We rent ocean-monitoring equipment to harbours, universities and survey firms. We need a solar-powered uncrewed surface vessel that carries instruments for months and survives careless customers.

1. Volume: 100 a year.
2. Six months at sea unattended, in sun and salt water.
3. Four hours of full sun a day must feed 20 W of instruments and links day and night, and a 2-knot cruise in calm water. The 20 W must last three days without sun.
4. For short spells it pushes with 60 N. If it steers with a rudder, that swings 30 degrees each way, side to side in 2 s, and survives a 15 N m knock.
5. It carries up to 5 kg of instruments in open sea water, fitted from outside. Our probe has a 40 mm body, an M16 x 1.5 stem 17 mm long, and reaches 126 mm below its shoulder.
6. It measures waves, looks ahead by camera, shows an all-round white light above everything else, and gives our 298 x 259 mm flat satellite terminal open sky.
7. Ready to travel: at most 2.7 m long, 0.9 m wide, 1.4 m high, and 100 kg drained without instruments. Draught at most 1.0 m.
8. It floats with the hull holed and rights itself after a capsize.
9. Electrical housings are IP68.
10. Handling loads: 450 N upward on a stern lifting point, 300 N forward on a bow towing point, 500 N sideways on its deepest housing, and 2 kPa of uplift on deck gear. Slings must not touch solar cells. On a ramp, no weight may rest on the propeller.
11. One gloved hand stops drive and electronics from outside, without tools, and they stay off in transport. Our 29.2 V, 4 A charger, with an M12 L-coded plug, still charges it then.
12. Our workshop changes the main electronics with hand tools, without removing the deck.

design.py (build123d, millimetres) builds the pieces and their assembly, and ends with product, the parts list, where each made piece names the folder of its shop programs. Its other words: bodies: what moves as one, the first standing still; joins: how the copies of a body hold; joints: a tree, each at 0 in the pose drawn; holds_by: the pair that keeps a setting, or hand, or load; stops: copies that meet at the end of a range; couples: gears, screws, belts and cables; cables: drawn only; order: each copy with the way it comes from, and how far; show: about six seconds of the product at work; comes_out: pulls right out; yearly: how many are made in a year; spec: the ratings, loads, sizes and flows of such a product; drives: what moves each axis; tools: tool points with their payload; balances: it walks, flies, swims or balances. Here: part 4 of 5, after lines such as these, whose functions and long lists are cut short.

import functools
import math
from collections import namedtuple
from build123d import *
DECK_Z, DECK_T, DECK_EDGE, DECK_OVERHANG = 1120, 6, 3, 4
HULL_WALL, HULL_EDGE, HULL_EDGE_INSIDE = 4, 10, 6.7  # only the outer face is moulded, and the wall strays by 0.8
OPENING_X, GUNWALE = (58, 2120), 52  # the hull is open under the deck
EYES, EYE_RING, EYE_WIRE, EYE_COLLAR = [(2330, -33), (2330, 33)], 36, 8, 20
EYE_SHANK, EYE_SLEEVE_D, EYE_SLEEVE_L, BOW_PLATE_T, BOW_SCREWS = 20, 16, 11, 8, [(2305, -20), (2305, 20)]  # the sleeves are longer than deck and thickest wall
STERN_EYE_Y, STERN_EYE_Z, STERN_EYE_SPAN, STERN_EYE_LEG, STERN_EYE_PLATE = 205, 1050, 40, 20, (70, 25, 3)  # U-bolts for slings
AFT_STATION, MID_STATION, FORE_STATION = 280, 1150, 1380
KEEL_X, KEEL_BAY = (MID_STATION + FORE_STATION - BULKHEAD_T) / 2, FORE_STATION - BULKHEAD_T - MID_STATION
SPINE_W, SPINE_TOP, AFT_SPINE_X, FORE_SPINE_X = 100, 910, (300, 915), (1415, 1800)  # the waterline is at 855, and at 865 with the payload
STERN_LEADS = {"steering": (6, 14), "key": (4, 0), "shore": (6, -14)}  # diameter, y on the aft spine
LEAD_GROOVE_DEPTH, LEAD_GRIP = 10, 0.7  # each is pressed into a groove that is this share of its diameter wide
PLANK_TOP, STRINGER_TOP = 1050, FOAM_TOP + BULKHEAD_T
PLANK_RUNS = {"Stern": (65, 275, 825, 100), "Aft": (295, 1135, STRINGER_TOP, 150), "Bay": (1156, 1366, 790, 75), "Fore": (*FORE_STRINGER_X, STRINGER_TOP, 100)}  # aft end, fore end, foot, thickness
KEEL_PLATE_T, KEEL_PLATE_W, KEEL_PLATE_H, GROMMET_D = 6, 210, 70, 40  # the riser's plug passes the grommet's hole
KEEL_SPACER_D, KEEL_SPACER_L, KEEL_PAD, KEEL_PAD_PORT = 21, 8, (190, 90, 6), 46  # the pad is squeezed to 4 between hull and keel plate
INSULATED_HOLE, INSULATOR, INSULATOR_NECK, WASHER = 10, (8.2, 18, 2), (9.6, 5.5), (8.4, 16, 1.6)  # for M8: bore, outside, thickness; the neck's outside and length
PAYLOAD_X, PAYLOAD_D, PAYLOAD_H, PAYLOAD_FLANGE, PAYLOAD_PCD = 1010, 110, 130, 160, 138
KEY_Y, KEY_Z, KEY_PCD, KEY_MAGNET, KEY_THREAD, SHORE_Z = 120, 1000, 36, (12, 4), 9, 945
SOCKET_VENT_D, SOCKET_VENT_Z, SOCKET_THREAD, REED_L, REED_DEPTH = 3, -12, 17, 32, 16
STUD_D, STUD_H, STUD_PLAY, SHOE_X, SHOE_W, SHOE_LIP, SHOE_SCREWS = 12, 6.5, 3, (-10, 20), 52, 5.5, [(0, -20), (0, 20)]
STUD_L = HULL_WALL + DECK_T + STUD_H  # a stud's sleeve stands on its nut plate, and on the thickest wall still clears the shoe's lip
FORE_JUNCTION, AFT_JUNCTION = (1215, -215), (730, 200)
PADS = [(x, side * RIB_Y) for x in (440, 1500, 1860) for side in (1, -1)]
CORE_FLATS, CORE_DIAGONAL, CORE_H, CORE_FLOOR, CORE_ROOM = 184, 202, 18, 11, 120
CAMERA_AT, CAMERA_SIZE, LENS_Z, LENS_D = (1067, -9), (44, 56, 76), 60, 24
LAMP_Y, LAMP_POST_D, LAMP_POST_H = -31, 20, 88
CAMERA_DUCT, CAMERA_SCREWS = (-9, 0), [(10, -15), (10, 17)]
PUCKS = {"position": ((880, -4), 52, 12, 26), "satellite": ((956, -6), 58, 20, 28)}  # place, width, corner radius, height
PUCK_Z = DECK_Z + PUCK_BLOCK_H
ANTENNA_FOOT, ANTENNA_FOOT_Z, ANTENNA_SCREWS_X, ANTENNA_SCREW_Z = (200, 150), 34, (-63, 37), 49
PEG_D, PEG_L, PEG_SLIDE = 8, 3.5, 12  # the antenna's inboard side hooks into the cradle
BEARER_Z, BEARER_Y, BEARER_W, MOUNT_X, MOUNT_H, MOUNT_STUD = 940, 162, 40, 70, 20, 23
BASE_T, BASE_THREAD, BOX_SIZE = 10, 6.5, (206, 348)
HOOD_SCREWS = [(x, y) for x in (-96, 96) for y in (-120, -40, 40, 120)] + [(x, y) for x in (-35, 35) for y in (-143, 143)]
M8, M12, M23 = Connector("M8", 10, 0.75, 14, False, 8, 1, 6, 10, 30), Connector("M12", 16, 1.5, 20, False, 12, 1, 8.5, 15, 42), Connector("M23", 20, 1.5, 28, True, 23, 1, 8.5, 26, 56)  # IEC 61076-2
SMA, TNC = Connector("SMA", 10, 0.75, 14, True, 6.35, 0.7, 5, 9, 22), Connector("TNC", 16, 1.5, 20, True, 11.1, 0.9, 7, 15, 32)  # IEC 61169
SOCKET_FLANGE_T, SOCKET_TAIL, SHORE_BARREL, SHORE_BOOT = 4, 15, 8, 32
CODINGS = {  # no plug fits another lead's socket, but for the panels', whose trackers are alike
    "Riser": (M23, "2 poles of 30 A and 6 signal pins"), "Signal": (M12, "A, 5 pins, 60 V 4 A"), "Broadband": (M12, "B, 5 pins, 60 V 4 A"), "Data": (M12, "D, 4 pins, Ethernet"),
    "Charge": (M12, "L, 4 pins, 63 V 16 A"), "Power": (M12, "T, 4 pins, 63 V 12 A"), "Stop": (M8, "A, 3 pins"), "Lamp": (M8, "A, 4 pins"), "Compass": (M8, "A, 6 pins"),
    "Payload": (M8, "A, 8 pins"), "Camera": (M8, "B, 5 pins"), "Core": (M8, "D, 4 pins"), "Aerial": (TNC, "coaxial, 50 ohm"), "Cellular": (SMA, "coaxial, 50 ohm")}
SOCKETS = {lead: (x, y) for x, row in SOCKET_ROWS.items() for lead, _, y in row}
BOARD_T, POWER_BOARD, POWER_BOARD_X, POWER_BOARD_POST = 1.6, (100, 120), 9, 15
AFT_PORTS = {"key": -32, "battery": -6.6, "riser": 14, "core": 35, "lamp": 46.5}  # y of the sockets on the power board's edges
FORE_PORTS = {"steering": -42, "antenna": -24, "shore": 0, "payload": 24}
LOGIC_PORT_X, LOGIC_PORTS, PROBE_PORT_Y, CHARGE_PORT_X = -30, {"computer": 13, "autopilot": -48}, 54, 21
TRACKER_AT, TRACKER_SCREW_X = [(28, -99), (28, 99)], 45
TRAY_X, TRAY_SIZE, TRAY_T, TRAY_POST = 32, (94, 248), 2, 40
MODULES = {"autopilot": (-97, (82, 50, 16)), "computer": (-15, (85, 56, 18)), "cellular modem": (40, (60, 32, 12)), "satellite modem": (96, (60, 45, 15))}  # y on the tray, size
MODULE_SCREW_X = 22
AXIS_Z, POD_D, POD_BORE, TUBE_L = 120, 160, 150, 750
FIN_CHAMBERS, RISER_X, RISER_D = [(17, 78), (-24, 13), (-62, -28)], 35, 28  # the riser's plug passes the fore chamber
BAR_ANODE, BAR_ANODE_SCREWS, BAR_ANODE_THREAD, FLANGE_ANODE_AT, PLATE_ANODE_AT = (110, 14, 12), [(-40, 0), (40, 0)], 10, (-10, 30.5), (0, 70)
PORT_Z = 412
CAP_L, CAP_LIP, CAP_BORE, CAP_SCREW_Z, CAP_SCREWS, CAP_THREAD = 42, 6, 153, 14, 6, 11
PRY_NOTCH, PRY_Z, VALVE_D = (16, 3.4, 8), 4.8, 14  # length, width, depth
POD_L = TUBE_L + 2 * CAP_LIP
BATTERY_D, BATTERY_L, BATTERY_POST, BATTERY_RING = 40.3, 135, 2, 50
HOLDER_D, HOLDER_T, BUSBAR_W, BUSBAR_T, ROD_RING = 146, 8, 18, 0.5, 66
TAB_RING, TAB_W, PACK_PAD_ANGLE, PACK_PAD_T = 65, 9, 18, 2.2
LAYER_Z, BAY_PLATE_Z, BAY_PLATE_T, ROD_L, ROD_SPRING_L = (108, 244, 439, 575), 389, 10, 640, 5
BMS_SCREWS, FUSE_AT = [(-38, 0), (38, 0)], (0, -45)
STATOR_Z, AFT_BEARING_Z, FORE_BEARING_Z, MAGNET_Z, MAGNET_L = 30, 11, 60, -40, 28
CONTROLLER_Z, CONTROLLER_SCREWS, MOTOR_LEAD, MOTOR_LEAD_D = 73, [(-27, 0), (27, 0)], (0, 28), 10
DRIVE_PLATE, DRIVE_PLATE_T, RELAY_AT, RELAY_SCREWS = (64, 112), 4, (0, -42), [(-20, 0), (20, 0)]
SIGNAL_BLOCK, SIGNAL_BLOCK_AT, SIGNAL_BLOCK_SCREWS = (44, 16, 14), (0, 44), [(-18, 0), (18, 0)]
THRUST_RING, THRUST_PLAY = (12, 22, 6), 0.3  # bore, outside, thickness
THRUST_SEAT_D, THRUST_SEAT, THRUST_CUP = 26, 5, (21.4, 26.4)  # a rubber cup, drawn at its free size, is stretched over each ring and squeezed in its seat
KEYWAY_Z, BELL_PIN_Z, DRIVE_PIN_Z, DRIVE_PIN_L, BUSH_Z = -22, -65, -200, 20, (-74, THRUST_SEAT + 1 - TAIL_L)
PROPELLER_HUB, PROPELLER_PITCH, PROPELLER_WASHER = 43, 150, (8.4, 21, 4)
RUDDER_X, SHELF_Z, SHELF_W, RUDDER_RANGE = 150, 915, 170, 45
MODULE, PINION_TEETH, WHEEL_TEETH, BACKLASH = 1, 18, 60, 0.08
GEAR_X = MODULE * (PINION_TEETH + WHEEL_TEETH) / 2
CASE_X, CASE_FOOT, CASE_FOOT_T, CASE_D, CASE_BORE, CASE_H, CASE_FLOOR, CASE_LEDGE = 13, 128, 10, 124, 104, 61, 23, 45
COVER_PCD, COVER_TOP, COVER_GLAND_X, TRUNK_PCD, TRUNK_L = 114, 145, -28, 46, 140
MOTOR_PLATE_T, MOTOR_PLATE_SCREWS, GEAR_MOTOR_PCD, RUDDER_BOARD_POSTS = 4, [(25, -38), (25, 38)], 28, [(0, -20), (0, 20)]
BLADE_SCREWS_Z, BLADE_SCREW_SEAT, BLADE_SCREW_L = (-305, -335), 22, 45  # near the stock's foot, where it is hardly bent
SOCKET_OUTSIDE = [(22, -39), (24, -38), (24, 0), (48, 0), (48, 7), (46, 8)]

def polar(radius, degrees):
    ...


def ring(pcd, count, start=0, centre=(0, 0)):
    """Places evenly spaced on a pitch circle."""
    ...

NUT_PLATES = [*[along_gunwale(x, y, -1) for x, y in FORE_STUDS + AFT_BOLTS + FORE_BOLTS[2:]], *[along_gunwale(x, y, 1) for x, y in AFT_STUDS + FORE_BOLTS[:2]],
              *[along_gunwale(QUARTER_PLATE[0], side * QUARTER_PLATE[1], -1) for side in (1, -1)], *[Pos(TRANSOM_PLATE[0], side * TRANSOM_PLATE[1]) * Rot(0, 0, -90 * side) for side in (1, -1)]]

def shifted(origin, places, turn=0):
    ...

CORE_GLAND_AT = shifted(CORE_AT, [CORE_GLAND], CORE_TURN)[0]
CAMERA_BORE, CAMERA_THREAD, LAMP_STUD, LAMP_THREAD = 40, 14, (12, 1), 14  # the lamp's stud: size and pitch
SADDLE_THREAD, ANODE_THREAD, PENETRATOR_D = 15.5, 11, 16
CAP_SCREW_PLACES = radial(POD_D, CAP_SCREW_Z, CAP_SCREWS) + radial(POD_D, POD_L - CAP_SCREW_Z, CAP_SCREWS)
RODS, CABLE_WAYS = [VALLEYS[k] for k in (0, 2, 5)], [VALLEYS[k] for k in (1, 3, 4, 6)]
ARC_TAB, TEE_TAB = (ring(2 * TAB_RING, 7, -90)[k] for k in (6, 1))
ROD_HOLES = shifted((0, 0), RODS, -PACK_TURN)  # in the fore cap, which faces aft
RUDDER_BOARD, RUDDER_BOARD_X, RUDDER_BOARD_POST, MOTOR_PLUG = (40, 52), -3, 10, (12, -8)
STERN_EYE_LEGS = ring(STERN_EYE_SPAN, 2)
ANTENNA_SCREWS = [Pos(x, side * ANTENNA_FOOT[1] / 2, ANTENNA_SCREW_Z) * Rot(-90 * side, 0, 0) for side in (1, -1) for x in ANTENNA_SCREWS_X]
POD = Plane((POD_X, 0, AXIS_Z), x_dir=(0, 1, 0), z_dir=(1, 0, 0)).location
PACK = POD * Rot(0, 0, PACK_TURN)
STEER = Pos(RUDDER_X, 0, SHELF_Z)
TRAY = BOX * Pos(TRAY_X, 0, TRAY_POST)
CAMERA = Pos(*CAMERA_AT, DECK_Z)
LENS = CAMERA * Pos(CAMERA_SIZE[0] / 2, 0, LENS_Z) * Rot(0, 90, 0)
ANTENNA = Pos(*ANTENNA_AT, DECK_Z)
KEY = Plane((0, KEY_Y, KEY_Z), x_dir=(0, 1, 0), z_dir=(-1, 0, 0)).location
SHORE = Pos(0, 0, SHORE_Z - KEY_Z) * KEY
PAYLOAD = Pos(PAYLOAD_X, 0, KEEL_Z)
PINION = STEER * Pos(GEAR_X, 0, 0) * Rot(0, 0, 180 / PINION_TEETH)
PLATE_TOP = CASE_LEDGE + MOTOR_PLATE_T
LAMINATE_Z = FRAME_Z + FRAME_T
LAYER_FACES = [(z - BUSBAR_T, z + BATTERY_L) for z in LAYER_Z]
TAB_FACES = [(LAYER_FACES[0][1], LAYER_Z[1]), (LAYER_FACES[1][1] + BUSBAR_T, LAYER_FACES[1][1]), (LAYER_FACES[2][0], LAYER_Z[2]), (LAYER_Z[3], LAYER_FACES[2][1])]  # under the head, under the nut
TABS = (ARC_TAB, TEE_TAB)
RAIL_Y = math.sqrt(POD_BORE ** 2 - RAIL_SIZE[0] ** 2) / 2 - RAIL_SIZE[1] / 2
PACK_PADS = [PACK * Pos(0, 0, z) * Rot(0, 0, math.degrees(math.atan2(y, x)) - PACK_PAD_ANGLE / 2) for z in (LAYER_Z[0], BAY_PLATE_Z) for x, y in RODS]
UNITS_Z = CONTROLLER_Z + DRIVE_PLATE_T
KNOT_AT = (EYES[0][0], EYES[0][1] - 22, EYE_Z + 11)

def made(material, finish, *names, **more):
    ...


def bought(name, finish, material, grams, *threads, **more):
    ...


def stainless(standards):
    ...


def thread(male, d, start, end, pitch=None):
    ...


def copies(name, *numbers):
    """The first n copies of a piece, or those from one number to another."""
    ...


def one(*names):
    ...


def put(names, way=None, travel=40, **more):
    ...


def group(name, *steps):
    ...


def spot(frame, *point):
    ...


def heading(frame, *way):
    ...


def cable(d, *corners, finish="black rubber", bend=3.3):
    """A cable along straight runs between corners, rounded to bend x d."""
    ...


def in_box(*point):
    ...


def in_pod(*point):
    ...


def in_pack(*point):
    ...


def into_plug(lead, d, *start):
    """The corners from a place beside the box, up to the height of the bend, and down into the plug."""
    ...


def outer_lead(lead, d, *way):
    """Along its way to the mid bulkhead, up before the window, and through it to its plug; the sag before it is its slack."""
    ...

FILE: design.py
def along_spine(lead, x, *way):
    """From the stern, down into its groove in the aft foam's spine at x, and along it."""
    d, y = STERN_LEADS[lead]
    z = SPINE_TOP - LEAD_GROOVE_DEPTH + d / 2
    return outer_lead(lead, d, *way, (x, y, z), (AFT_SPINE_X[1], y, z), z)


def inner_lead(lead, d, end, beside=0, **more):
    """From the tail of a socket, inside the box."""
    x, y = SOCKETS[lead]
    return cable(d, in_box(x, y + beside, SOCKET_TAIL - BASE_T), in_box(x, y + beside, end[2]), in_box(*end), bend=3.1, **more)


def board_port(name):
    side, ports = (1, FORE_PORTS) if name in FORE_PORTS else (-1, AFT_PORTS)
    return POWER_BOARD_X + side * (POWER_BOARD[0] / 2 - 2), ports[name], TERMINAL_Z


def module_port(name, y=0, z=0):
    middle, (length, *_) = MODULES[name]
    return TRAY_X - length / 2, middle + y, MODULE_Z + z


X, Y, Z = Vector(1, 0, 0), Vector(0, 1, 0), Vector(0, 0, 1)
TERMINAL_Z, MODULE_Z = POWER_BOARD_POST + BOARD_T + 3, TRAY_POST + TRAY_T + 8
WINDOW_X, OVER_PLANKS_Z = MID_STATION - 45, PLANK_TOP + 25
LOOP_Z, PLUG_Z, BAY_Z = CAP_L + 5, UNITS_Z + 11, BAY_PLATE_Z + BAY_PLATE_T
SIGNAL_Y, SIGNAL_WAY = SIGNAL_BLOCK_AT[1], (-55, 44)
BALANCE_WAY = shifted((0, 0), [(70.5, 4)], 360 / 7 - 90)[0]
LIFT = LAYER_Z[0] + 620
RED, BLACK, GREY, ORANGE = "red rubber", "black rubber", "grey rubber", "#c9834e fabric"
PLANK_DENSITY = 0.04  # g/cm3
PLANKS = {f"{run} {name} plank": (fore - aft, PLANK_TOP - foot, thickness, side) for run, (aft, fore, foot, thickness) in PLANK_RUNS.items() for name, side in (("port", 1), ("starboard", -1))}
CONNECTOR_GRAMS = {M8: (8, 6), M12: (21, 14), M23: (60, 90), SMA: (8, 4), TNC: (20, 14)}  # socket, plug
THRUST_NAME = "silicon carbide ring {} x {} x {}, lapped, as for pump seals".format(*THRUST_RING)


def connector_pair(coding):
    size, pins = CODINGS[coding]
    way = 1 if size.male else -1
    socket_turns, plug_turns = (size.turns, size.turns + 0.5)[::way]
    return {f"{coding} socket": bought(f"circular connector {size.name} {pins}, panel socket M{size.wall} x {size.wall_pitch} with O-ring, IP68", "nickel", "brass, nickel plated", CONNECTOR_GRAMS[size][0],
                                       thread(True, size.wall, 0, -SOCKET_TAIL, size.wall_pitch), thread(size.male, size.thread, SOCKET_FLANGE_T, SOCKET_FLANGE_T + way * socket_turns, size.pitch)),
            f"{coding} plug": bought(f"circular cable plug {size.name} {pins}, straight, moulded on its lead, IP68", "black plastic", "PA6", CONNECTOR_GRAMS[size][1],
                                     thread(not size.male, size.thread, 0, way * plug_turns, size.pitch))}


def connectors(half):
    return one(*[f"{coding} {half}" for coding in CODINGS]) + [f"Power {half}-2"]


def nut_plate_step(k):
    """Down from the gunwale, in to the hull's opening, and up through it."""
    x, y, _ = NUT_PLATES[k].position
    inward = min(max(x, OPENING_X[0] + 60), OPENING_X[1] - 60) - x, -math.copysign(75, y), 0
    return put([f"Nut plate-{k + 1}"], path=[(0, 0, -12), inward, (0, 0, 60)])


def beside_fin(name, way):
    """Four on a keel flange: they come in past the fin's edges."""
    return [put(copies(name, first, first + 1), path=[tuple(way * 55), tuple(end * 60)]) for first, end in ((1, -X), (3, X))]


def planks(*runs):
    return [put(name, path=[(0, -side * 45, 0), (0, 0, 340)]) for name, (*_, side) in PLANKS.items() if name.startswith(runs)]


def tab_bolts(first):
    """Four in a pack of two layers: each screw comes along its cable way, and its nut from the rim."""
    ways = [(way, tab) for way in (-X, X) for tab in TABS]
    return [step for n, (way, tab) in enumerate(ways, first) for step in (put([f"Tab screw-{n}"], way, BATTERY_L + 20), put([f"Tab nut-{n}"], path=[tuple(way * -6), heading(PACK, *tab, 0)]))]


def from_inside(names):
    """For what goes on the inner face of the transom."""
    return put(names, path=[(100, 0, 0), (0, 0, 220)])


layers = [group(f"layer {k + 1}", put(copies("Cell holder", 2 * k + 1, 2 * k + 1)), put(copies("Battery cell", 8 * k + 1, 8 * k + 8), X), put(copies("Cell holder", 2 * k + 2, 2 * k + 2), X),
                put(aft, -X), put(fore, X))
          for k, (aft, fore) in enumerate([(["Bridge busbar-1"], ["Arc busbar-1", "Tee busbar-1"]), (["Arc busbar-2", "Tee busbar-2"], ["Arc busbar-3", "Tee busbar-3"]),
                                           (["Arc busbar-4", "Tee busbar-4"], ["Arc busbar-5", "Tee busbar-5"]), (["Arc busbar-6", "Tee busbar-6"], ["Bridge busbar-2"])])]
BAR_CELLS = {"Arc busbar": (2, 3, 4, 5), "Tee busbar": (1, 6, 7, 8), "Bridge busbar": range(1, 9)}
BAR_LAYERS = {"Arc busbar": (0, 1, 1, 2, 2, 3), "Tee busbar": (0, 1, 1, 2, 2, 3), "Bridge busbar": (0, 3)}

product = {
    "name": "Solar-powered uncrewed surface vessel",
    "yearly": 100,
    "balances": True,  # it floats; ashore it lies in a cradle
    "pieces": {
        **made("HDPE", "#14569e plastic", "Hull", "Deck"),
        **made("HDPE", "white plastic", "Aft bulkhead", "Mid bulkhead", "Fore bulkhead", "Bow floor", "Aft stringer", "Fore stringer", "Steering shelf", "Box bearer"),
        **made("PVC", "grey plastic", "Cable rail"),
        **made("HDPE", "black plastic", "Nose fairing", "Tail fairing", "Skeg"),
        **made("foam", "#e3d9a8 foam", "Aft foam", "Fore foam"),
        **made("foam", "black foam", "Keel pad"),
        **made("aluminium 5052-H32", "black anodised aluminium", "Fore frame", "Aft frame", "Antenna cradle"),
        **made("aluminium 5052-H32", "anodised aluminium", "Keel plate"),
        **made("aluminium 5052-H32", "aluminium", "Tray", "Drive plate"),
        **made("aluminium 6061-T6", "dark grey anodised aluminium", "Fin", "Keel flange", "Saddle", "Pod tube", "Aft cap", "Box base"),
        **made("aluminium 6061-T6", "aluminium", "Motor housing", "Motor plate"),
        **made("aluminium A356", "light grey paint", "Box hood"),
        **made("stainless steel 316", "stainless steel", "Bow plate", "Nut plate", "Payload ring", "Backing bar", "Magnet bell", "Propeller shaft", "Rudder stock", "Seal sleeve"),
        **made("stainless steel 303", "stainless steel", "Motor shaft"),
        **made("free-cutting steel 11SMnPb30", "blackened steel", "Magnet hub"),
        **made("steel C45", "steel", "Rudder wheel", "Pinion"),
        **made("steel DC01", "nickel", "Arc busbar", "Tee busbar", "Bridge busbar"),  # cut from strip that comes nickel-plated
        **made("acetal (POM)", "black plastic", "Key socket", "Panel spacer", "Panel hook", "Panel shoe", "Puck block", "Core base", "Camera housing", "Payload carrier", "Shaft carrier", "Trunk", "Gear case", "Case cover"),
        **made("acetal (POM)", "black plastic", "Fore cap", threads=[thread(False, 5, (x, y, CAP_L), (x, y, CAP_L - 16)) for x, y in ROD_HOLES]),
        **made("acetal (POM)", "white plastic", "Barrier cup"),
        **made("acetal (POM)", "#c0281e plastic", "Key"),
        **made("ABS V0", "light grey plastic", "Cell holder", "Bay plate"),
        **made("PC", "clear", "Dome"),
        **made("PA12", "black plastic", "Propeller", "Rudder blade"),
        **made("PA12", "white plastic", "Core cover"),
        **made("FR4", "green", "Power board", "Rudder board", "Core board"),
        **made("stainless steel 316", "stainless steel", "Stern eye plate"),

        # Screws in tapped metal go in with threadlocker; gears, O-rings and the room between the lip seals are greased
        # Panel bolts take 8 N m, deck and payload screws 1.5, which leaves 10 MPa on the plastic; keel, plate, stud and eye bolts bear on sleeves
        # On large washers M4 takes 0.8 N m, M5 1.5 and M6 2.5, over what a locknut needs to turn; the fairing screws take 0.8
        **stainless({
            "ISO4762 M3x6": ["Core board screw", "Board screw", "Module screw", "Tray screw", "Rudder board screw", "Tab screw"], "ISO4762 M3x8": ["Tracker screw", "Relay screw", "Block screw"],
            "ISO4762 M3x10": ["Steering motor screw"], "ISO4762 M4x10": ["Hub screw"], "ISO4762 M4x12": ["Motor screw", "Motor plate screw", "Bay screw"],
            "ISO4762 M4x16": ["Hood screw", "Trunk screw", "Cover screw"], "ISO4762 M5x18": ["Core screw"], "ISO4762 M5x20": ["Dome screw", "Camera screw"],
            "ISO4762 M3x12": ["Controller screw"], "ISO4762 M5x60": ["Fairing screw"],
            "ISO4762 M5x25": ["Carrier screw"], "ISO4762 M5x30": ["Case bolt"], "ISO4762 M6x16": ["Anode screw"], "ISO4762 M8x30": ["Pod bolt", "Plate bolt"], "ISO4762 M8x50": ["Keel bolt"],
            "ISO7380 M4x10": ["Edge screw"], "ISO7380 M4x45": ["Puck screw"], "ISO7380 M4x20": ["Socket screw", "Bar anode screw"], "ISO7380 M5x12": ["Antenna screw"],
            "ISO7380 M5x20": ["Deck screw", "Payload screw", "Cradle screw"], "ISO7380 M6x16": ["Mount screw"], "ISO7380 M8x30": ["Stud screw"], "ISO7380 M8x45": ["Panel bolt"],
            "ISO10642 M3x12": ["Key screw"], "ISO10642 M4x12": ["Cap screw", "Bow plate screw", "Nut plate screw", "Ring screw"], "ISO10642 M4x16": ["Bar screw"], "ISO10642 M4x20": ["Hook screw", "Shoe screw"],
            "ISO4026 M4x5": ["Pinion set screw"], "ISO4026 M4x12": ["Camera set screw"], f"ROD M5x{ROD_L}": ["Tie rod"],
            "ISO10511 M3": ["Tab nut"], "ISO10511 M4": ["Socket nut", "Puck nut"], "ISO7040 M5": ["Cradle nut", "Rod nut", "Case nut"], "ISO7040 M6": ["Mount nut"],
            "ISO7040 M8": ["Keel nut", "Propeller nut", "Stern eye nut"], "ISO7089 M5": ["Fairing washer"], "ISO7089 M8": ["Pod washer", "Keel washer", "Plate washer"], f"ISO2338 4x{DRIVE_PIN_L}": ["Drive pin"]}),
        "Blade screw": bought(f"socket head screw M5 x {BLADE_SCREW_L}, fully threaded, stainless A4", "stainless steel", "stainless steel 316", 7.5, thread(True, 5, 0, -BLADE_SCREW_L)),
        "Stop pin": bought("hardened dowel pin ISO8734 6 x 16", "steel", "bearing steel 100Cr6", 3.5),
        "Rod spring": bought("stack of eight disc springs DIN2093 10 x 5.2 x 0.5, free length 6, 220 N at 5", "blackened steel", "spring steel", 1.8),
        **dict.fromkeys(["Panel washer", "Stud washer"], bought("large washer ISO7093 M8 x 24, stainless A4", "stainless steel", "stainless steel 316", 6.3)),
        **dict.fromkeys(["Case washer", "Camera washer", "Deck washer", "Payload washer", "Core washer", "Cradle washer"], bought("large washer ISO7093 M5 x 15, stainless A4", "stainless steel", "stainless steel 316", 1.5)),
        **dict.fromkeys(["Puck washer", "Socket washer"], bought("large washer ISO7093 M4 x 12, stainless A4", "stainless steel", "stainless steel 316", 0.8)),
        "Mount washer": bought("large washer ISO7093 M6 x 18, stainless A4", "stainless steel", "stainless steel 316", 2.8),
        "Hub washer": bought("thick washer 4.3 x 16 x 2, stainless A4", "stainless steel", "stainless steel 316", 3),
        "Propeller washer": bought("thick washer DIN7349 {} x {} x {}, stainless A4".format(*PROPELLER_WASHER), "stainless steel", "stainless steel 316", 9.3),
        # Glass-epoxy does not creep, and no stainless bolt, nut or bar touches the aluminium of keel plate and upper flange
        **dict.fromkeys(["Keel spacer", "Plate sleeve"], bought(f"insulating spacer 8.4 x {KEEL_SPACER_D} x {KEEL_SPACER_L}, glass-epoxy G10", "#a9b88a plastic", "glass-epoxy laminate G10", 4.3)),
        **dict.fromkeys(["Keel insulator", "Plate insulator"], bought("insulating shoulder washer {} x {} x {}, neck {} x {}, glass-epoxy G10".format(*INSULATOR, *INSULATOR_NECK), "#a9b88a plastic", "glass-epoxy laminate G10", 1)),
        **{name: bought(f"spacer sleeve {size}, stainless A4", "stainless steel", "stainless steel 316", grams)
           for name, size, grams in (("Eye sleeve", f"8.4 x {EYE_SLEEVE_D} x {EYE_SLEEVE_L}", 12.7), ("Stud sleeve", f"8.4 x {STUD_D} x {STUD_L}", 7.6), ("Antenna peg", f"5.3 x {PEG_D} x {PEG_L}", 0.8))},
        **dict.fromkeys(["Thrust washer", "Thrust seat"], bought(THRUST_NAME, "black ceramic", "silicon carbide", 5)),
        "Thrust cup": bought(f"rubber cup for a pump seal's seat {THRUST_RING[1]} x {THRUST_SEAT_D} x {THRUST_SEAT}", "black rubber", "rubber NBR", 1),
        "Wheel washer": bought("PTFE washer 15.5 x 28 x 2.5", "white plastic", "PTFE", 2.3),
        "Wave washer": bought("wave washer 21 x 27.5 for bearing 6001, free height 2", "steel", "spring steel", 0.6, flexible=True),
        **dict.fromkeys(["Bell pin", "Key pin"], bought("spring pin ISO8752 3 x 20, stainless A4", "stainless steel", "stainless steel 316", 0.8)),
        "Wheel pin": bought("spring pin ISO8752 4 x 24, stainless A4", "stainless steel", "stainless steel 316", 1.6),
        "Hub key": bought("parallel key DIN6885 A 4 x 4 x 16", "steel", "steel C45", 1.9),
        **{name: bought(f"hexagon standoff M3 x {length}, male and female", "brass", "brass", 0.2 * length, thread(True, 3, 0, -6), thread(False, 3, length, length - 7))
           for name, length in (("Core standoff", 10), ("Rudder standoff", RUDDER_BOARD_POST), ("Board standoff", POWER_BOARD_POST), ("Tray standoff", TRAY_POST))},
        **{name: bought(f"spacer sleeve 5.3 x 10 x {length}", "white plastic", "PA6-GF30", 0.08 * length) for name, length in (("Short sleeve", 10), ("Long sleeve", 40))},
        **{name: {"bought": f"ORING {size}", "material": "rubber NBR", "finish": "black rubber"}
           for name, size in (("Key ring", "10.5x2"), ("Dome seal", "128x2.5"), ("Cap seal", "147x3.5"), ("Cup seal", "61.5x2.5"), ("Cover seal", "99.5x2.5"))},
        "Hood seal": bought("O-ring 268 x 2.5, laid in its groove", "black rubber", "rubber NBR", 5),
        "Lip seal": bought("rotary shaft seal 15 x 24 x 7, type A, nbr, stainless spring", "black rubber", "rubber", 4.4),
        "Shaft bush": bought("flanged plain bush 10 x 12 x 15, flange 18, for use under water", "dark grey plastic", "PPS with carbon fibre and solid lubricant", 1.1),
        "Stock bush": bought("flanged plain bush 12 x 14 x 15, flange 20, for use under water", "dark grey plastic", "PPS with carbon fibre and solid lubricant", 1.3),
        **{f"{end} bearing {part} ring": {"bought": f"BEARING {size}", "finish": "steel"} for end, size in (("Aft", 6002), ("Fore", 6001)) for part in ("outer", "inner")},
        **dict.fromkeys(["Core gland", "Steering gland"], bought("nylon cable gland M12 x 1.5 with O-ring, for a tapped wall, cable 3 to 7 mm, IP68", "black plastic", "PA6", 4, thread(True, 12, 0, -7, 1.5))),
        **{name: entry for coding in CODINGS for name, entry in connector_pair(coding).items()},
        "Shore socket": bought(f"circular connector M12 {CODINGS['Charge'][1]}, rear-mounted panel socket M16 x 1.5, potted and moulded on its lead, IP68 on both sides", "nickel", "brass, nickel plated", 30,
                               thread(True, M12.wall, SHORE_BARREL, -HULL_WALL, M12.wall_pitch), thread(False, M12.thread, SHORE_BARREL, SHORE_BARREL - M12.turns - 0.5, M12.pitch)),
        "Shore nut": bought("locknut M16 x 1.5, nickel-plated brass", "nickel", "brass, nickel plated", 2.8, thread(False, M12.wall, 0, 3, M12.wall_pitch)),
        "Shore cap": bought("sealing cap M12 x 1 with O-ring, IP68", "black plastic", "PA6", 4, thread(True, M12.thread, 0, -M12.turns, M12.pitch)),
        "Penetrator": bought("potted cable penetrator M16 x 1.5 with O-ring, cable 10 mm, 30 bar", "red anodised aluminium", "aluminium", 15, thread(True, PENETRATOR_D, 0, -7, 1.5)),
        "Relief valve": bought("subsea pressure relief valve M14 x 1.5 with O-ring, opens at 0.35 bar, with hand vent and test port", "red anodised aluminium", "aluminium", 20, thread(True, VALVE_D, 0, -12, 1.5)),
        "Anode": bought("zinc disc anode 42 mm", "zinc", "zinc", 105),
        "Bar anode": bought("zinc bar anode {} x {} x {}".format(*BAR_ANODE), "zinc", "zinc", 124),
        "Eye bolt": bought(f"eye bolt M8 x {EYE_SHANK}, ring {EYE_RING}, 140 kg, stainless A4", "stainless steel", "stainless steel 316", 50, thread(True, 8, 0, -EYE_SHANK)),
        "Stern eye": bought(f"U-bolt M8 x {STERN_EYE_SPAN} with welded plate, stainless A4", "stainless steel", "stainless steel 316", 92, *[thread(True, 8, (x, y, 0), (x, y, -STERN_EYE_LEG)) for x, y in STERN_EYE_LEGS]),
        "Bow line knot": bought("polyester line 5 mm", ORANGE, "polyester rope", 2),
        **{name: bought(f"closed-cell polyethylene foam plank {length} x {height} x {thickness}, 40 kg/m3", "white foam", "polyethylene foam", round(length * height * thickness / 1000 * PLANK_DENSITY))
           for name, (length, height, thickness, _) in PLANKS.items()},

        "Riser grommet": bought(f"split rubber grommet for a {GROMMET_D} mm hole in 6 mm plate, cable 10 mm", "black rubber", "rubber EPDM", 16),
        "Lead bush": bought(f"push-in cable bush for a {MOTOR_LEAD_D} mm hole in {DRIVE_PLATE_T} mm plate, nylon", "black plastic", "PA6", 0.2),
        "Pack pad": bought(f"self-adhesive rubber strip 23 x {HOLDER_T} x {PACK_PAD_T}", "black rubber", "rubber EPDM", 0.5),
        "Panel pad": bought("self-adhesive rubber bumper 14 x 14", "black rubber", "rubber EPDM", 2.5),
        "Rubber mount": bought(f"rubber buffer mount 20 x 20 M6, stud {MOUNT_STUD} mm and tapped hole", "black rubber", "rubber on stainless steel", 20, thread(True, 6, 0, -MOUNT_STUD), thread(False, 6, MOUNT_H, MOUNT_H - 7)),
        "Key magnet": bought("neodymium ring magnet 12 x 4, countersunk for M3, epoxy-coated", "black plastic", "neodymium", 2.8),
        "Encoder magnet": bought("disc magnet 6 x 2.5, magnetised across", "nickel", "neodymium", 0.5),
        "Inner magnet ring": bought("ring magnet 50 x 42 x 28, 12 poles", "nickel", "neodymium", 121),
        "Outer magnet ring": bought("ring magnet 70 x 58 x 28, 12 poles, with back iron, potted in epoxy", "black plastic", "neodymium and steel", 240),
        "Reed switch": bought("reed switch M8 x 32, changeover, IP68", "black plastic", "PA6", 6, thread(True, 8, 0, REED_L)),
        "Reed nut": bought("thin nut M8, nylon", "black plastic", "PA6", 0.5, thread(False, 8, 0, 4)),
        "Probe nut": bought("gland locknut M16 x 1.5, nylon", "black plastic", "PA6", 3, thread(False, 16, 0, 5, 1.5)),
        "Sea probe": bought("sea temperature and salinity sensor, 24 V 0.5 W", "dark grey plastic", "acetal (POM)", 220, thread(True, 16, 0, 17, 1.5)),
        "Fore laminate": bought("solar panel 194 W 29 V, 48 cells, flexible, 1060 x 796, IP68", "#dcd9d2 plastic", "glass-fibre laminate", 1800),
        "Fore cells": bought("solar panel 194 W 29 V, 48 cells, flexible, 1060 x 796, IP68", "#1d1a20 plastic", "silicon", 330),
        "Aft laminate": bought("solar panel 146 W 22 V, 36 cells, flexible, 820 x 796, IP68", "#dcd9d2 plastic", "glass-fibre laminate", 1400),
        "Aft cells": bought("solar panel 146 W 22 V, 36 cells, flexible, 820 x 796, IP68", "#1d1a20 plastic", "silicon", 250),
        "Flat antenna face": bought("flat broadband satellite terminal 298 x 259, 12 to 48 V 40 W, IP67", "white plastic", "PC", 250),
        "Flat antenna body": bought("flat broadband satellite terminal 298 x 259, 12 to 48 V 40 W, IP67", "grey plastic", "PC", 850,
                                    *[thread(False, 5, spot(p, 0, 0, 0), spot(p, 0, 0, -12)) for p in ANTENNA_SCREWS]),
        "Position antenna": bought("GNSS receiver and compass in a puck, with CAN output, 5 V 0.5 W, IP68", "black plastic", "ASA", 70),
        "Satellite antenna": bought("puck antenna for narrowband satellite 1.6 GHz and cellular, two coaxial leads, IP68", "black plastic", "ASA", 85),
        "Camera": bought("sealed video camera 24 mm, 5 V 1.5 W, IP68", "stainless steel", "stainless steel 316", 45),
        "Camera window": bought("sealed video camera 24 mm, 5 V 1.5 W, IP68", "black glass", "glass", 1),
        "Lamp": bought("all-round white LED lamp 24 V 1 W, M12 x 1 stud, IP68", "white plastic", "PC", 13, thread(True, LAMP_STUD[0], 0, -12, LAMP_STUD[1])),
        "Battery cell": bought("LiFePO4 cell 40135, 3.2 V 20 Ah", "#2f7fc4 plastic", "nickel-plated steel", 366),
        "Battery protection": bought("battery protection unit 8S LiFePO4 25.6 V 40 A, with balancing, thermistor, leak sensor, CAN and switch input", "red anodised aluminium", "aluminium", 150),
        "Main fuse": bought("fuse holder with 25 A fuse, 32 V", "black plastic", "PBT-GF30", 25),
        "Drive relay": bought("sealed power relay, normally open, 30 V 40 A, coil 24 V 1.6 W", "black plastic", "PBT-GF30", 40),
        "Signal block": bought("distribution block with four keyed sockets, 30 V 2 A", "black plastic", "PBT-GF30", 10),
        "Motor stator": bought("frameless brushless motor, stator 70 x 18, rotor bore 40, 1.25 N m at 8.2 A, 1200 rpm at 25.6 V, Hall sensors", "copper", "laminated silicon steel and copper", 273),
        "Motor rotor": bought("frameless brushless motor, stator 70 x 18, rotor bore 40, 1.25 N m at 8.2 A, 1200 rpm at 25.6 V, Hall sensors", "nickel", "steel ring with neodymium magnets", 112),
        "Motor controller": bought("brushless motor controller 12 to 36 V 20 A, CAN, Hall input", "blue anodised aluminium", "aluminium", 60),
        "Steering motor": bought("brushless planetary gear motor 36 mm, 24 V 1 A, 71:1, 42 rpm, 1.5 N m, with driver", "steel", "steel", 380,
                                 *[thread(False, 3, (x, y, 0), (x, y, 7)) for x, y in ring(GEAR_MOTOR_PCD, 4, 45)]),
        "Steering motor shaft": bought("brushless planetary gear motor 36 mm, 24 V 1 A, 71:1, 42 rpm, 1.5 N m, with driver", "steel", "steel C45", 11),
        "Solar tracker": bought("buck-boost solar charge controller, MPPT, 25.6 V 8 A", "blue anodised aluminium", "aluminium", 180),
        **{name.capitalize(): bought(title, finish, "aluminium and FR4", grams, *[thread(False, 3, (x, 0, 0), (x, 0, 6)) for x in (-MODULE_SCREW_X, MODULE_SCREW_X)])
           for name, title, finish, grams in (("satellite modem", "narrowband satellite modem 5 V 2 W", "aluminium", 40), ("cellular modem", "cellular modem 5 V 2 W", "aluminium", 30),
                                              ("computer", "single-board computer 5 V 5 W, with I2C and two UARTs at 3.3 V", "green", 70), ("autopilot", "autopilot with inertial sensor, RS-485 and two CAN ports, 5 V 1.5 W", "black plastic", 45))},
    },
    "bodies": {
        "hull": one("Hull"),
        "propeller": one("Motor shaft", "Motor rotor", "Aft bearing inner ring", "Fore bearing inner ring", "Hub key", "Magnet hub", "Inner magnet ring", "Hub washer", "Hub screw",
                         "Propeller", "Propeller shaft", "Magnet bell", "Outer magnet ring", "Bell pin", "Thrust washer", "Drive pin", "Propeller washer", "Propeller nut") + ["Thrust cup-2"],
        "rudder": one("Rudder blade", "Rudder stock", "Rudder wheel", "Wheel pin", "Stop pin", "Encoder magnet", "Seal sleeve") + copies("Blade screw", 2),
        "pinion": one("Pinion", "Pinion set screw", "Steering motor shaft"),
        "key": one("Key", "Key magnet", "Key screw", "Key ring", "Key pin"),
    },
    "joins": [
        *[[part, "Hull-1", "weld"] for part in one("Aft bulkhead", "Mid bulkhead", "Fore bulkhead", "Bow floor", "Steering shelf") + copies("Aft stringer", 2) + copies("Fore stringer", 2)],  # hot-air fillet welds
        ["Steering shelf-1", "Aft bulkhead-1", "weld"],
        *[[part, wall, "weld"] for part in copies("Box bearer", 2) for wall in one("Mid bulkhead", "Fore bulkhead")],
        *[[plank, "Hull-1", "weld"] for plank in one(*PLANKS)],  # polyethylene on polyethylene, by hot air
        ["Saddle-1", "Pod tube-1", "weld"], *[["Fin-1", flange, "weld"] for flange in copies("Keel flange", 2)],  # TIG, all round
        ["Skeg-1", "Tail fairing-1", "weld"],  # hot air
        *[[rail, "Pod tube-1", "glue"] for rail in copies("Cable rail", 2)],
        *[[pad, "Cell holder-1" if k < len(RODS) else "Bay plate-1", "glue"] for k, pad in enumerate(copies("Pack pad", len(PACK_PADS)))],
        *[[f"{bar}-{n + 1}", f"Battery cell-{8 * layer + k}", "weld"] for bar, cells in BAR_CELLS.items() for n, layer in enumerate(BAR_LAYERS[bar]) for k in cells],  # spot welds: a layer of eight cells is changed as one, and its tabs are bolted to the next layer's
        ["Fore laminate-1", "Fore frame-1", "glue"], ["Aft laminate-1", "Aft frame-1", "glue"],  # elastic polyurethane
        ["Fore cells-1", "Fore laminate-1", "glue"], ["Aft cells-1", "Aft laminate-1", "glue"],  # bought laminated in
        *[[pad, "Aft frame-1" if x < KEEL_X else "Fore frame-1", "glue"] for pad, (x, _) in zip(copies("Panel pad", 6), PADS)],
        ["Encoder magnet-1", "Rudder stock-1", "glue"], ["Seal sleeve-1", "Rudder stock-1", "glue"],  # anaerobic, which also seals
        ["Motor stator-1", "Motor housing-1", "glue"], ["Motor rotor-1", "Motor shaft-1", "glue"],
        ["Inner magnet ring-1", "Outer magnet ring-1", "magnet"],  # they pull across a gap of 4 with the barrier cup in it, and do not touch
        ["Inner magnet ring-1", "Magnet hub-1", "glue"], ["Outer magnet ring-1", "Magnet bell-1", "glue"],
        ["Aft bearing inner ring-1", "Motor shaft-1", "press"], ["Fore bearing inner ring-1", "Motor shaft-1", "press"], ["Hub key-1", "Motor shaft-1", "press"],
        ["Bell pin-1", "Magnet bell-1", "press"], ["Bell pin-1", "Propeller shaft-1", "press"], ["Drive pin-1", "Propeller shaft-1", "press"],
        ["Wheel pin-1", "Rudder wheel-1", "press"], ["Wheel pin-1", "Rudder stock-1", "press"], ["Stop pin-1", "Rudder wheel-1", "press"],
        ["Key pin-1", "Key-1", "press"], ["Lead bush-1", "Drive plate-1", "press"],
        *[[cup, part, "press"] for cup, parts in zip(copies("Thrust cup", 2), (one("Thrust seat", "Shaft carrier"), one("Thrust washer", "Propeller"))) for part in parts],
        *[[bush, "Shaft carrier-1", "press"] for bush in copies("Shaft bush", 2)], *[[bush, "Trunk-1", "press"] for bush in copies("Stock bush", 2)],
        *[[seal, "Gear case-1", "press"] for seal in copies("Lip seal", 2)],
    ],
    "joints": [
        {"name": "propeller", "type": "hinge", "on": "hull", "moves": "propeller", "at": in_pod(0, 0, BUSH_Z[1]), "axis": tuple(X)},
        {"name": "rudder", "type": "hinge", "on": "hull", "moves": "rudder", "at": spot(STEER, 0, 0, 0), "axis": tuple(Z), "range": [-RUDDER_RANGE, RUDDER_RANGE]},
        {"name": "pinion", "type": "hinge", "on": "hull", "moves": "pinion", "at": spot(PINION, 0, 0, PLATE_TOP), "axis": tuple(Z)},
        {"name": "key", "type": "turn-slide", "on": "hull", "moves": "key", "at": spot(KEY, 0, 0, 0), "axis": tuple(-X), "range": [0, 60], "comes_out": True, "holds_by": one("Key ring", "Key socket")},
    ],
    "stops": [{"joint": "rudder", "at": end, "between": one("Stop pin", "Gear case")} for end in (-RUDDER_RANGE, RUDDER_RANGE)],
    "couples": [
        {"follows": "pinion", "drive": "rudder", "ratio": -WHEEL_TEETH / PINION_TEETH, "between": one("Pinion", "Rudder wheel")},
    ],
    "drives": [
        {"joint": "propeller", "by": one("Motor stator", "Motor rotor"), "rated": 1.25, "peak": 1.8, "speed": 6000, "brake": False},  # peak: the controller's 12 A
        {"joint": "rudder", "by": one("Steering motor", "Steering motor shaft"), "rated": 4.5, "peak": 9, "speed": 40, "brake": False},
    ],
    "tools": [{"on": "Payload carrier-1", "at": spot(PAYLOAD, 0, 0, PAYLOAD_H / 2), "payload_kg": 5}],
    # Rails and what they feed:
    #   battery, 25.6 V 80 Ah: cells > 25 A fuse > protection unit > drive relay > motor controller (8.2 A rated, 12 A at peak), and from the protection unit
    #     the riser (2 x 4 mm2, 32 A, on 30 A contacts; five small cores for CAN, the relay's coil and the interlock)
    #   signal block, in the pod: the riser's small cores end on it, and it has a lead each to the controller (CAN), the relay (coil) and the protection unit (CAN, interlock);
    #     the coil's other end goes to the controller's minus
    #   interlock: the protection unit's switch input loops through block, riser and power board, so the riser and the drive are dead while it is unplugged;
    #     the unit reports its cells and the pod's leak sensor on CAN
    #   charge, with the key in or out: fore panel 29 V 6.7 A and aft panel 22 V 6.7 A > a tracker each > a 10 A fuse each > riser;
    #     shore charger 29.2 V 4 A > transom socket > 5 A fuse > diode > riser. The trackers run on their panels, so the sun restarts a flat boat
    #   switched 25.6 V, 10 A fuse, from the main switch, with a fuse in each lead that leaves the box: steering unit 1 A (2 A peak, 3 A fuse), flat antenna 1.6 A
    #     through its own switch (3 A fuse), and lamp, sea probe and the relay's coil (0.2 A, self-resetting)
    #   5 V 3 A, from the power board's converter: computer, autopilot, modems, camera (on the computer's limited port), sensing core (0.5 A, self-resetting),
    #     position puck (on the autopilot's limited port); 3.3 V from it for the watchdog, its I2C to the computer, and the payload's transceiver
    #   stop: the main switch is on only while the reed switch's resting contact is closed; the key, a broken core or a pulled plug opens it.
    #     The steering then loses its supply and the drive relay drops, as it does when the autopilot's heartbeat stops
    #   feedback: Hall sensors > motor controller > CAN; encoder chip > rudder board > steering cable; the gear motor's driver takes PWM and direction from the rudder board
    #   data: flat antenna > Ethernet lead > computer; position and heading > the autopilot's second CAN port; satellite puck > a coaxial lead to each modem;
    #     the steering has the autopilot's RS-485 to itself, and the sea probe has a bus of its own, through a transceiver that bears 70 V, to the computer's second UART
    "cables": [
        # Each lead is threaded with its moulded plug on, and ends under the hatch
        outer_lead("riser", 10, in_pod(0, POD_D / 2 + 2, PORT_Z), (KEEL_X + RISER_X, 0, 870), 870),
        # The fore panel's lead lies in a loop beside the box, so that the panel lifts 0.4 m before it is unplugged
        cable(6, (*FORE_JUNCTION, LAMINATE_Z - 14), (*FORE_JUNCTION, 1090), (1345, -190, 1090), (1345, -190, 990), *into_plug("fore panel", 6, KEEL_X + SOCKETS["fore panel"][0], -190, 990)),
        outer_lead("aft panel", 6, (*AFT_JUNCTION, LAMINATE_Z - 14), (*AFT_JUNCTION, OVER_PLANKS_Z), (770, 120, OVER_PLANKS_Z), (830, 105, 945), 945),
        along_spine("steering", 350, spot(STEER, CASE_X + COVER_GLAND_X, 0, PLATE_TOP + RUDDER_BOARD_POST + BOARD_T + 1), spot(STEER, CASE_X + COVER_GLAND_X, 0, COVER_TOP + 44),
                    (245, 14, SHELF_Z + COVER_TOP + 44), (245, 14, 950), (300, 14, 950)),
        along_spine("key", 410, spot(KEY, 0, 0, SOCKET_OUTSIDE[0][1] + REED_DEPTH - REED_L), (150, KEY_Y, KEY_Z), (330, 0, 975)),
        along_spine("shore", 470, spot(SHORE, 0, 0, -HULL_WALL - SOCKET_FLANGE_T - SHORE_BOOT), (120, KEY_Y, SHORE_Z), (290, 80, 955), (420, -14, 945)),
        outer_lead("core", 5, (*CORE_GLAND_AT, DECK_Z + CORE_FLOOR + 10), (*CORE_GLAND_AT, OVER_PLANKS_Z), (990, -120, OVER_PLANKS_Z), (1010, -60, 955), 955),
        outer_lead("payload", 5, spot(PAYLOAD, 0, 0, PAYLOAD_H + 18), (PAYLOAD_X, 0, 895), 895),
        outer_lead("position", 4, (*PUCKS["position"][0], PUCK_Z), (*PUCKS["position"][0], 930), 930),
        *[outer_lead(name, 3, (*at, PUCK_Z), (*at, level), level) for name, at, level in zip(("satellite", "cellular"), ring(8, 2, 90, PUCKS["satellite"][0]), (940, 925))],
        outer_lead("camera", 4, spot(LENS, 0, 0, -22), *[spot(CAMERA, CAMERA_DUCT[0] - 4, 0, z) for z in (LENS_Z, 960 - DECK_Z)], 960),
        *[outer_lead(name, d, spot(ANTENNA, x, 0, ANTENNA_FOOT_Z), spot(ANTENNA, x, 0, OVER_PLANKS_Z - DECK_Z), *[spot(ANTENNA, 2 * x, -70, z - DECK_Z) for z in (OVER_PLANKS_Z, level)], level)
          for name, d, x, level in (("antenna", 6, -5, 975), ("data", 5, 5, 995))],
        outer_lead("lamp", 4, spot(CAMERA, 0, LAMP_Y, LAMP_POST_H - 12), spot(CAMERA, 0, LAMP_Y, 980 - DECK_Z), 980),
        *[inner_lead(name, 3, board_port(name)) for name in ("key", "core", "lamp", *FORE_PORTS)],
        *[inner_lead(name, 4, (x - 40, y, TERMINAL_Z), finish=RED) for name, (x, y) in zip(("aft panel", "fore panel"), TRACKER_AT)],
        *[inner_lead(name, 3, module_port(*port)) for name, port in (("satellite", ["satellite modem"]), ("cellular", ["cellular modem", 8]), ("position", ["autopilot"]), ("camera", ["computer", -4]), ("data", ["computer", -20, 5]))],
        *[inner_lead("riser", 4, (board_port("battery")[0], AFT_PORTS["battery"] + pole, TERMINAL_Z + 1), y, finish=finish) for y, pole, finish in ((0, 3.6, RED), (-5, -3.6, BLACK))],
        inner_lead("riser", 3, board_port("riser"), 5, finish=GREY),
        *[cable(4, in_box(POWER_BOARD_X + CHARGE_PORT_X, side * 73, TERMINAL_Z), in_box(POWER_BOARD_X + CHARGE_PORT_X, side * 58, TERMINAL_Z), finish=RED) for side in (-1, 1)],  # trackers to the power board
        *[cable(3, in_box(POWER_BOARD_X + LOGIC_PORT_X, y, TERMINAL_Z - 2), in_box(POWER_BOARD_X + LOGIC_PORT_X, y, MODULE_Z), in_box(*module_port(name, 15)), finish=RED) for name, y in LOGIC_PORTS.items()],
        cable(3, *[in_box(POWER_BOARD_X + LOGIC_PORT_X, PROBE_PORT_Y, z) for z in (TERMINAL_Z - 2, MODULE_Z)], in_box(-3, MODULES["computer"][0] + MODULES["computer"][1][1] / 2, MODULE_Z), finish=GREY),  # the payload's transceiver to the computer
        *[cable(4, spot(TRAY, 10, MODULES[a][0] + MODULES[a][1][1] / 2, TRAY_T + 8), spot(TRAY, 10, MODULES[b][0] - MODULES[b][1][1] / 2, TRAY_T + 8)) for a, b in zip(MODULES, list(MODULES)[1:])],  # supply and data
        # The pack's leads are 4 mm2, with ring lugs under the tabs' screws
        cable(4, in_pack(*ARC_TAB, TAB_FACES[2][0] - 3), in_pack(*ARC_TAB, BAY_Z + 14), in_pack(-28, FUSE_AT[1], BAY_Z + 14), finish=RED),  # plus of the fore pack to the fuse
        cable(4, in_pack(17, FUSE_AT[1] + 8, PORT_Z), in_pack(17, -30, PORT_Z), finish=RED),  # fuse to the protection unit
        cable(4, in_pack(*ARC_TAB, TAB_FACES[1][0] + 3), in_pack(*ARC_TAB, BAY_Z + 7), in_pack(-32, -20, BAY_Z + 7)),  # minus of the aft pack to the protection unit
        cable(4, in_pack(*TEE_TAB, TAB_FACES[1][0] + 3), in_pack(*TEE_TAB, TAB_FACES[2][0] - 3), finish=RED),  # link between the packs
        *[cable(3, in_pack(32, -10, PORT_Z + z), in_pack(*BALANCE_WAY, PORT_Z + z), in_pack(*BALANCE_WAY, end), in_pack(*polar(BATTERY_RING, -30), end), finish="white rubber")
          for z, end in ((-3, LAYER_FACES[0][0] - 1.5), (7, LAYER_FACES[3][1] + 2))],  # balance leads and thermistors
        # The pack's leads and the riser's cores meet at relay, controller and signal block, each with a loop, and are plugged in before the aft cap closes
        *[cable(4, in_pack(start, 30, PORT_Z + along), in_pod(*way, PORT_Z + along), in_pod(*way, z), in_pod(x, y, z), in_pod(x, y, PLUG_Z), in_pod(end, y, PLUG_Z), finish=finish)
          for start, along, way, z, x, y, end, finish in ((-12, 4, (-50, 43), LOOP_Z + 2, -56, RELAY_AT[1], -15, RED), (-18, 4, (-53, 39.5), LOOP_Z + 10, -47, -4, -22, BLACK))],
        cable(4, in_pack(-24, 30, PORT_Z + 10), in_pod(*SIGNAL_WAY, PORT_Z + 10), in_pod(*SIGNAL_WAY, LOOP_Z), in_pod(-30, 58, LOOP_Z), in_pod(-30, 58, PLUG_Z), in_pod(-13, SIGNAL_Y, PLUG_Z),
              finish=GREY),  # interlock and CAN, from the protection unit to the signal block
        *[cable(d, in_pod(across, POD_D / 2 + 2, PORT_Z + along), *[in_pod(across, RAIL_Y + up, at) for at in (PORT_Z + along, z)], *[in_pod(*at, z) for at in way], in_pod(*way[-1], PLUG_Z), in_pod(end, way[-1][1], PLUG_Z), finish=finish)
          for d, across, along, up, z, way, end, finish in ((4, -2.1, 1.4, -1.7, LOOP_Z + 6, [(54, 36), (54, RELAY_AT[1])], 15, RED), (4, 2.1, 1.4, -1.7, LOOP_Z + 12, [(47, 36), (47, -4)], 22, BLACK),
                                                            (3, 0, -1.8, 2, LOOP_Z, [(54, SIGNAL_Y)], 13, GREY))],
        cable(3, in_pod(-9, SIGNAL_Y - SIGNAL_BLOCK[1] / 2, PLUG_Z), in_pod(-9, 20, PLUG_Z), finish=GREY),  # CAN, from the block to the controller
        cable(2, *[in_pod(9, y, UNITS_Z + z) for y, z in ((SIGNAL_Y, SIGNAL_BLOCK[2]), (SIGNAL_Y, 21), (RELAY_AT[1] + 13, 21))], finish=GREY),  # from the block to the relay's coil
        cable(2, in_pod(-8, RELAY_AT[1] + 13, PLUG_Z), in_pod(-8, -20, PLUG_Z), finish=BLACK),  # from the coil back to the controller's minus
        cable(4, in_pod(8, RELAY_AT[1] + 13, PLUG_Z), in_pod(8, -20, PLUG_Z), finish=RED),  # the relay's output
        *[cable(1.8, in_pod(x, y, STATOR_Z + 24.2), *[in_pod(x, at, PLUG_Z + y - MOTOR_LEAD[1]) for at in (y, 20)], finish=finish)
          for (x, y), finish in zip(ring(5, 4, 45, (0, MOTOR_LEAD[1] + 0.5)), (RED, "yellow rubber", "blue rubber", GREY))],  # three phases, and the Hall sensors
        cable(3, spot(STEER, *MOTOR_PLUG, PLATE_TOP + RUDDER_BOARD_POST + BOARD_T + 1), spot(STEER, *MOTOR_PLUG, PLATE_TOP + 70), spot(STEER, GEAR_X - 16, MOTOR_PLUG[1], PLATE_TOP + 70), finish=RED),  # rudder board to the gear motor
        cable(5, (EYES[0][0], EYES[0][1] + 6, KNOT_AT[2]), (EYES[0][0], -80, KNOT_AT[2]), (2324, -80, DECK_Z - 40), (2338, -46, 905), (2358, -8, 872), (2368, 34, 930), (2350, 78, DECK_Z - 30),
              (EYES[1][0] + 4, 76, KNOT_AT[2]), (EYES[1][0], EYES[1][1] - 6, KNOT_AT[2]), finish=ORANGE),  # bow line
    ],
    "order": [
        *layers,
        *[group(name, put(f"@layer {k}"), put(f"@layer {k + 1}", X), *tab_bolts(2 * k - 1)) for name, k in (("aft pack", 1), ("fore pack", 3))],
        group("bay", put("Bay plate"), put(one("Battery protection", "Main fuse"), X), put(copies("Bay screw", 3), X)),
        group("battery", put("Fore cap"), put(copies("Cap seal", 3, 4), in_place="opened"), put(copies("Tie rod", 3), -X), put(copies("Short sleeve", 3), -X, LIFT), put("@fore pack", -X, LIFT),
              put(copies("Long sleeve", 3), -X, LIFT), put("@bay", -X, LIFT), put(copies("Short sleeve", 4, 6), -X, LIFT), put("@aft pack", -X, LIFT), put(copies("Rod spring", 3), -X), put(copies("Rod nut", 3), -X),
              *[put([pad], heading(place, 1, 0, 0), 10) for pad, place in zip(copies("Pack pad", len(PACK_PADS)), PACK_PADS)]),
        group("rotor", put("Motor shaft"), put("Motor rotor", X), put(one("Aft bearing inner ring", "Aft bearing outer ring"), -X, 70), put(one("Fore bearing inner ring", "Fore bearing outer ring"), X)),
        group("stator", put("Motor housing"), put("Wave washer", -X, 60), put("Motor stator", -X)),
        group("inner rotor", put("Magnet hub"), put("Inner magnet ring", -X)),
        group("cup", put("Barrier cup"), put("Cup seal", in_place="opened")),
        group("outer rotor", put("Magnet bell"), put("Outer magnet ring", X), put("Propeller shaft", -X), put("Bell pin", Y, 60)),
        group("carrier", put("Shaft carrier"), put(["Shaft bush-1"], X, 90), put(["Shaft bush-2"], -X), put(["Thrust cup-1"], -X), put("Thrust seat", -X), put("@outer rotor", X, 260)),
        group("drive", put("Aft cap"), put(copies("Cap seal", 2), in_place="opened"), put("@rotor", X, 90), put("@stator", X, 60), put(copies("Motor screw", 4), X, 60), put("Drive plate", X), put("Lead bush", X),
              put(one("Motor controller", "Drive relay", "Signal block"), X), put(copies("Controller screw", 2) + copies("Relay screw", 2) + copies("Block screw", 2), X),
              put("Hub key", Y), put("@inner rotor", -X, 60), put("Hub washer", -X), put("Hub screw", -X), put("@cup", -X, 60), put("@carrier", -X, 60),
              put(copies("Carrier screw", 4), -X)),
        group("tail", put("Tail fairing"), put("Skeg", -Z)),
        group("pod", put("Pod tube"), put("Saddle", Z), put(["Cable rail-1"], -X, 400), put(["Cable rail-2"], X, 350), put("Penetrator", Z), put("@battery", X, POD_L), put("@drive", -X, 110),
              *[put([screw], heading(POD * place, 0, 0, 1), 20) for screw, place in zip(copies("Cap screw", 2 * CAP_SCREWS), CAP_SCREW_PLACES)],
              put("Relief valve", X), put("Nose fairing", X), put(copies("Fairing washer", 5, 8), X, 120), put(copies("Fairing screw", 5, 8), X, 120),
              put("@tail", -X, 270), put(copies("Fairing washer", 4), -X, 130), put(copies("Fairing screw", 4), -X, 130),
              put("Thrust washer", -X, 70), put(["Thrust cup-2"], -X, 70), put("Drive pin", Y), put("Propeller", -X, 70), put("Propeller washer", -X), put("Propeller nut", -X), put("Anode", Z), put("Anode screw", Z)),
        group("fin", put("Fin"), put(["Keel flange-1"], -Z), put(["Keel flange-2"], Z)),
        group("keel", put("@fin"), *[step for k, way in ((1, Z), (2, -Z)) for step in (put([f"Bar anode-{k}"], way), put(copies("Bar anode screw", 2 * k - 1, 2 * k), way))],
              put("@pod", -Z), *beside_fin("Pod washer", Z), *beside_fin("Pod bolt", Z), put(copies("Keel spacer", 4), Z)),
        *[group(name.lower(), put(name), put(copies("Plate sleeve", 2 * k - 1, 2 * k), way), put([f"Backing bar-{k}"], -way), put([f"Bar screw-{k}"], way)) for k, name, way in ((1, "Mid bulkhead", X), (2, "Fore bulkhead", -X))],
        # The keel plate spaces its two bulkheads while they are welded in; its bolts are tightened once the keel's have drawn it on their spacers
        group("keel frame", put("Keel plate"), put(["Bar anode-3"], Z), put(copies("Bar anode screw", 5, 6), Z), put("@mid bulkhead", -X), put("@fore bulkhead", X),
              *[put(copies(name, first, first + 1), way) for name in ("Plate insulator", "Plate washer", "Plate bolt") for first, way in ((1, X), (3, -X))]),
        group("stock", put("Rudder stock"), put("Seal sleeve", Z, 60), put("Encoder magnet", Z), put("Rudder wheel", Z), put("Wheel pin", Y), put("Stop pin", -Z)),
        group("trunk", put("Trunk"), put(["Stock bush-1"], Z), put(["Stock bush-2"], -Z)),
        group("servo", put("Motor plate"), put(one("Steering motor", "Steering motor shaft"), Z), put(copies("Steering motor screw", 4), -Z), put("Pinion", -Z), put("Pinion set screw", heading(PINION, 1, 0, 0)),
              put(copies("Rudder standoff", 2), Z), put("Rudder board", Z, 90), put(copies("Rudder board screw", 2), Z)),
        group("cover", put("Case cover"), put("Cover seal", in_place="opened"), put("Steering gland", Z)),
        group("steering", put("Gear case"), put(["Lip seal-1"], -Z), put(["Lip seal-2"], -Z), put("@trunk", -Z), put(copies("Trunk screw", 3), -Z), put("Wheel washer", Z, 50), put("@stock", Z, 425),
              put("@servo", Z, 50), put(copies("Motor plate screw", 2), Z), put("@cover", Z, 90), put(copies("Cover screw", 4), Z)),
        group("tray", put("Tray"), put(one("Satellite modem", "Cellular modem", "Computer", "Autopilot"), -Z), put(copies("Module screw", 8), Z)),
        group("box", put("Box base"), put(connectors("socket"), Z), put(copies("Solar tracker", 2), -Z),
              put(copies("Tracker screw", 4), -Z), put(copies("Board standoff", 4), -Z), put("Power board", -Z), put(copies("Board screw", 4), -Z), put(copies("Tray standoff", 4), -Z), put("@tray", -Z),
              put(copies("Tray screw", 4), -Z), put("Hood seal", -Z), put("Box hood", -Z, 80), put(copies("Hood screw", len(HOOD_SCREWS)), -Z)),
        group("payload", put("Payload carrier"), put("Sea probe", -Z, 160), put("Probe nut", Z)),
        group("core", put("Core base"), put("Core gland", -Z), put(copies("Core standoff", 3), Z), put("Core board", Z), put(copies("Core board screw", 3), Z), put("Core cover", Z),
              put("Dome seal", Z), put("Dome", Z), put(copies("Dome screw", 4), Z)),
        group("camera", put("Camera housing"), put(one("Camera", "Camera window"), X), put("Camera set screw", Y), put("Lamp", Z)),
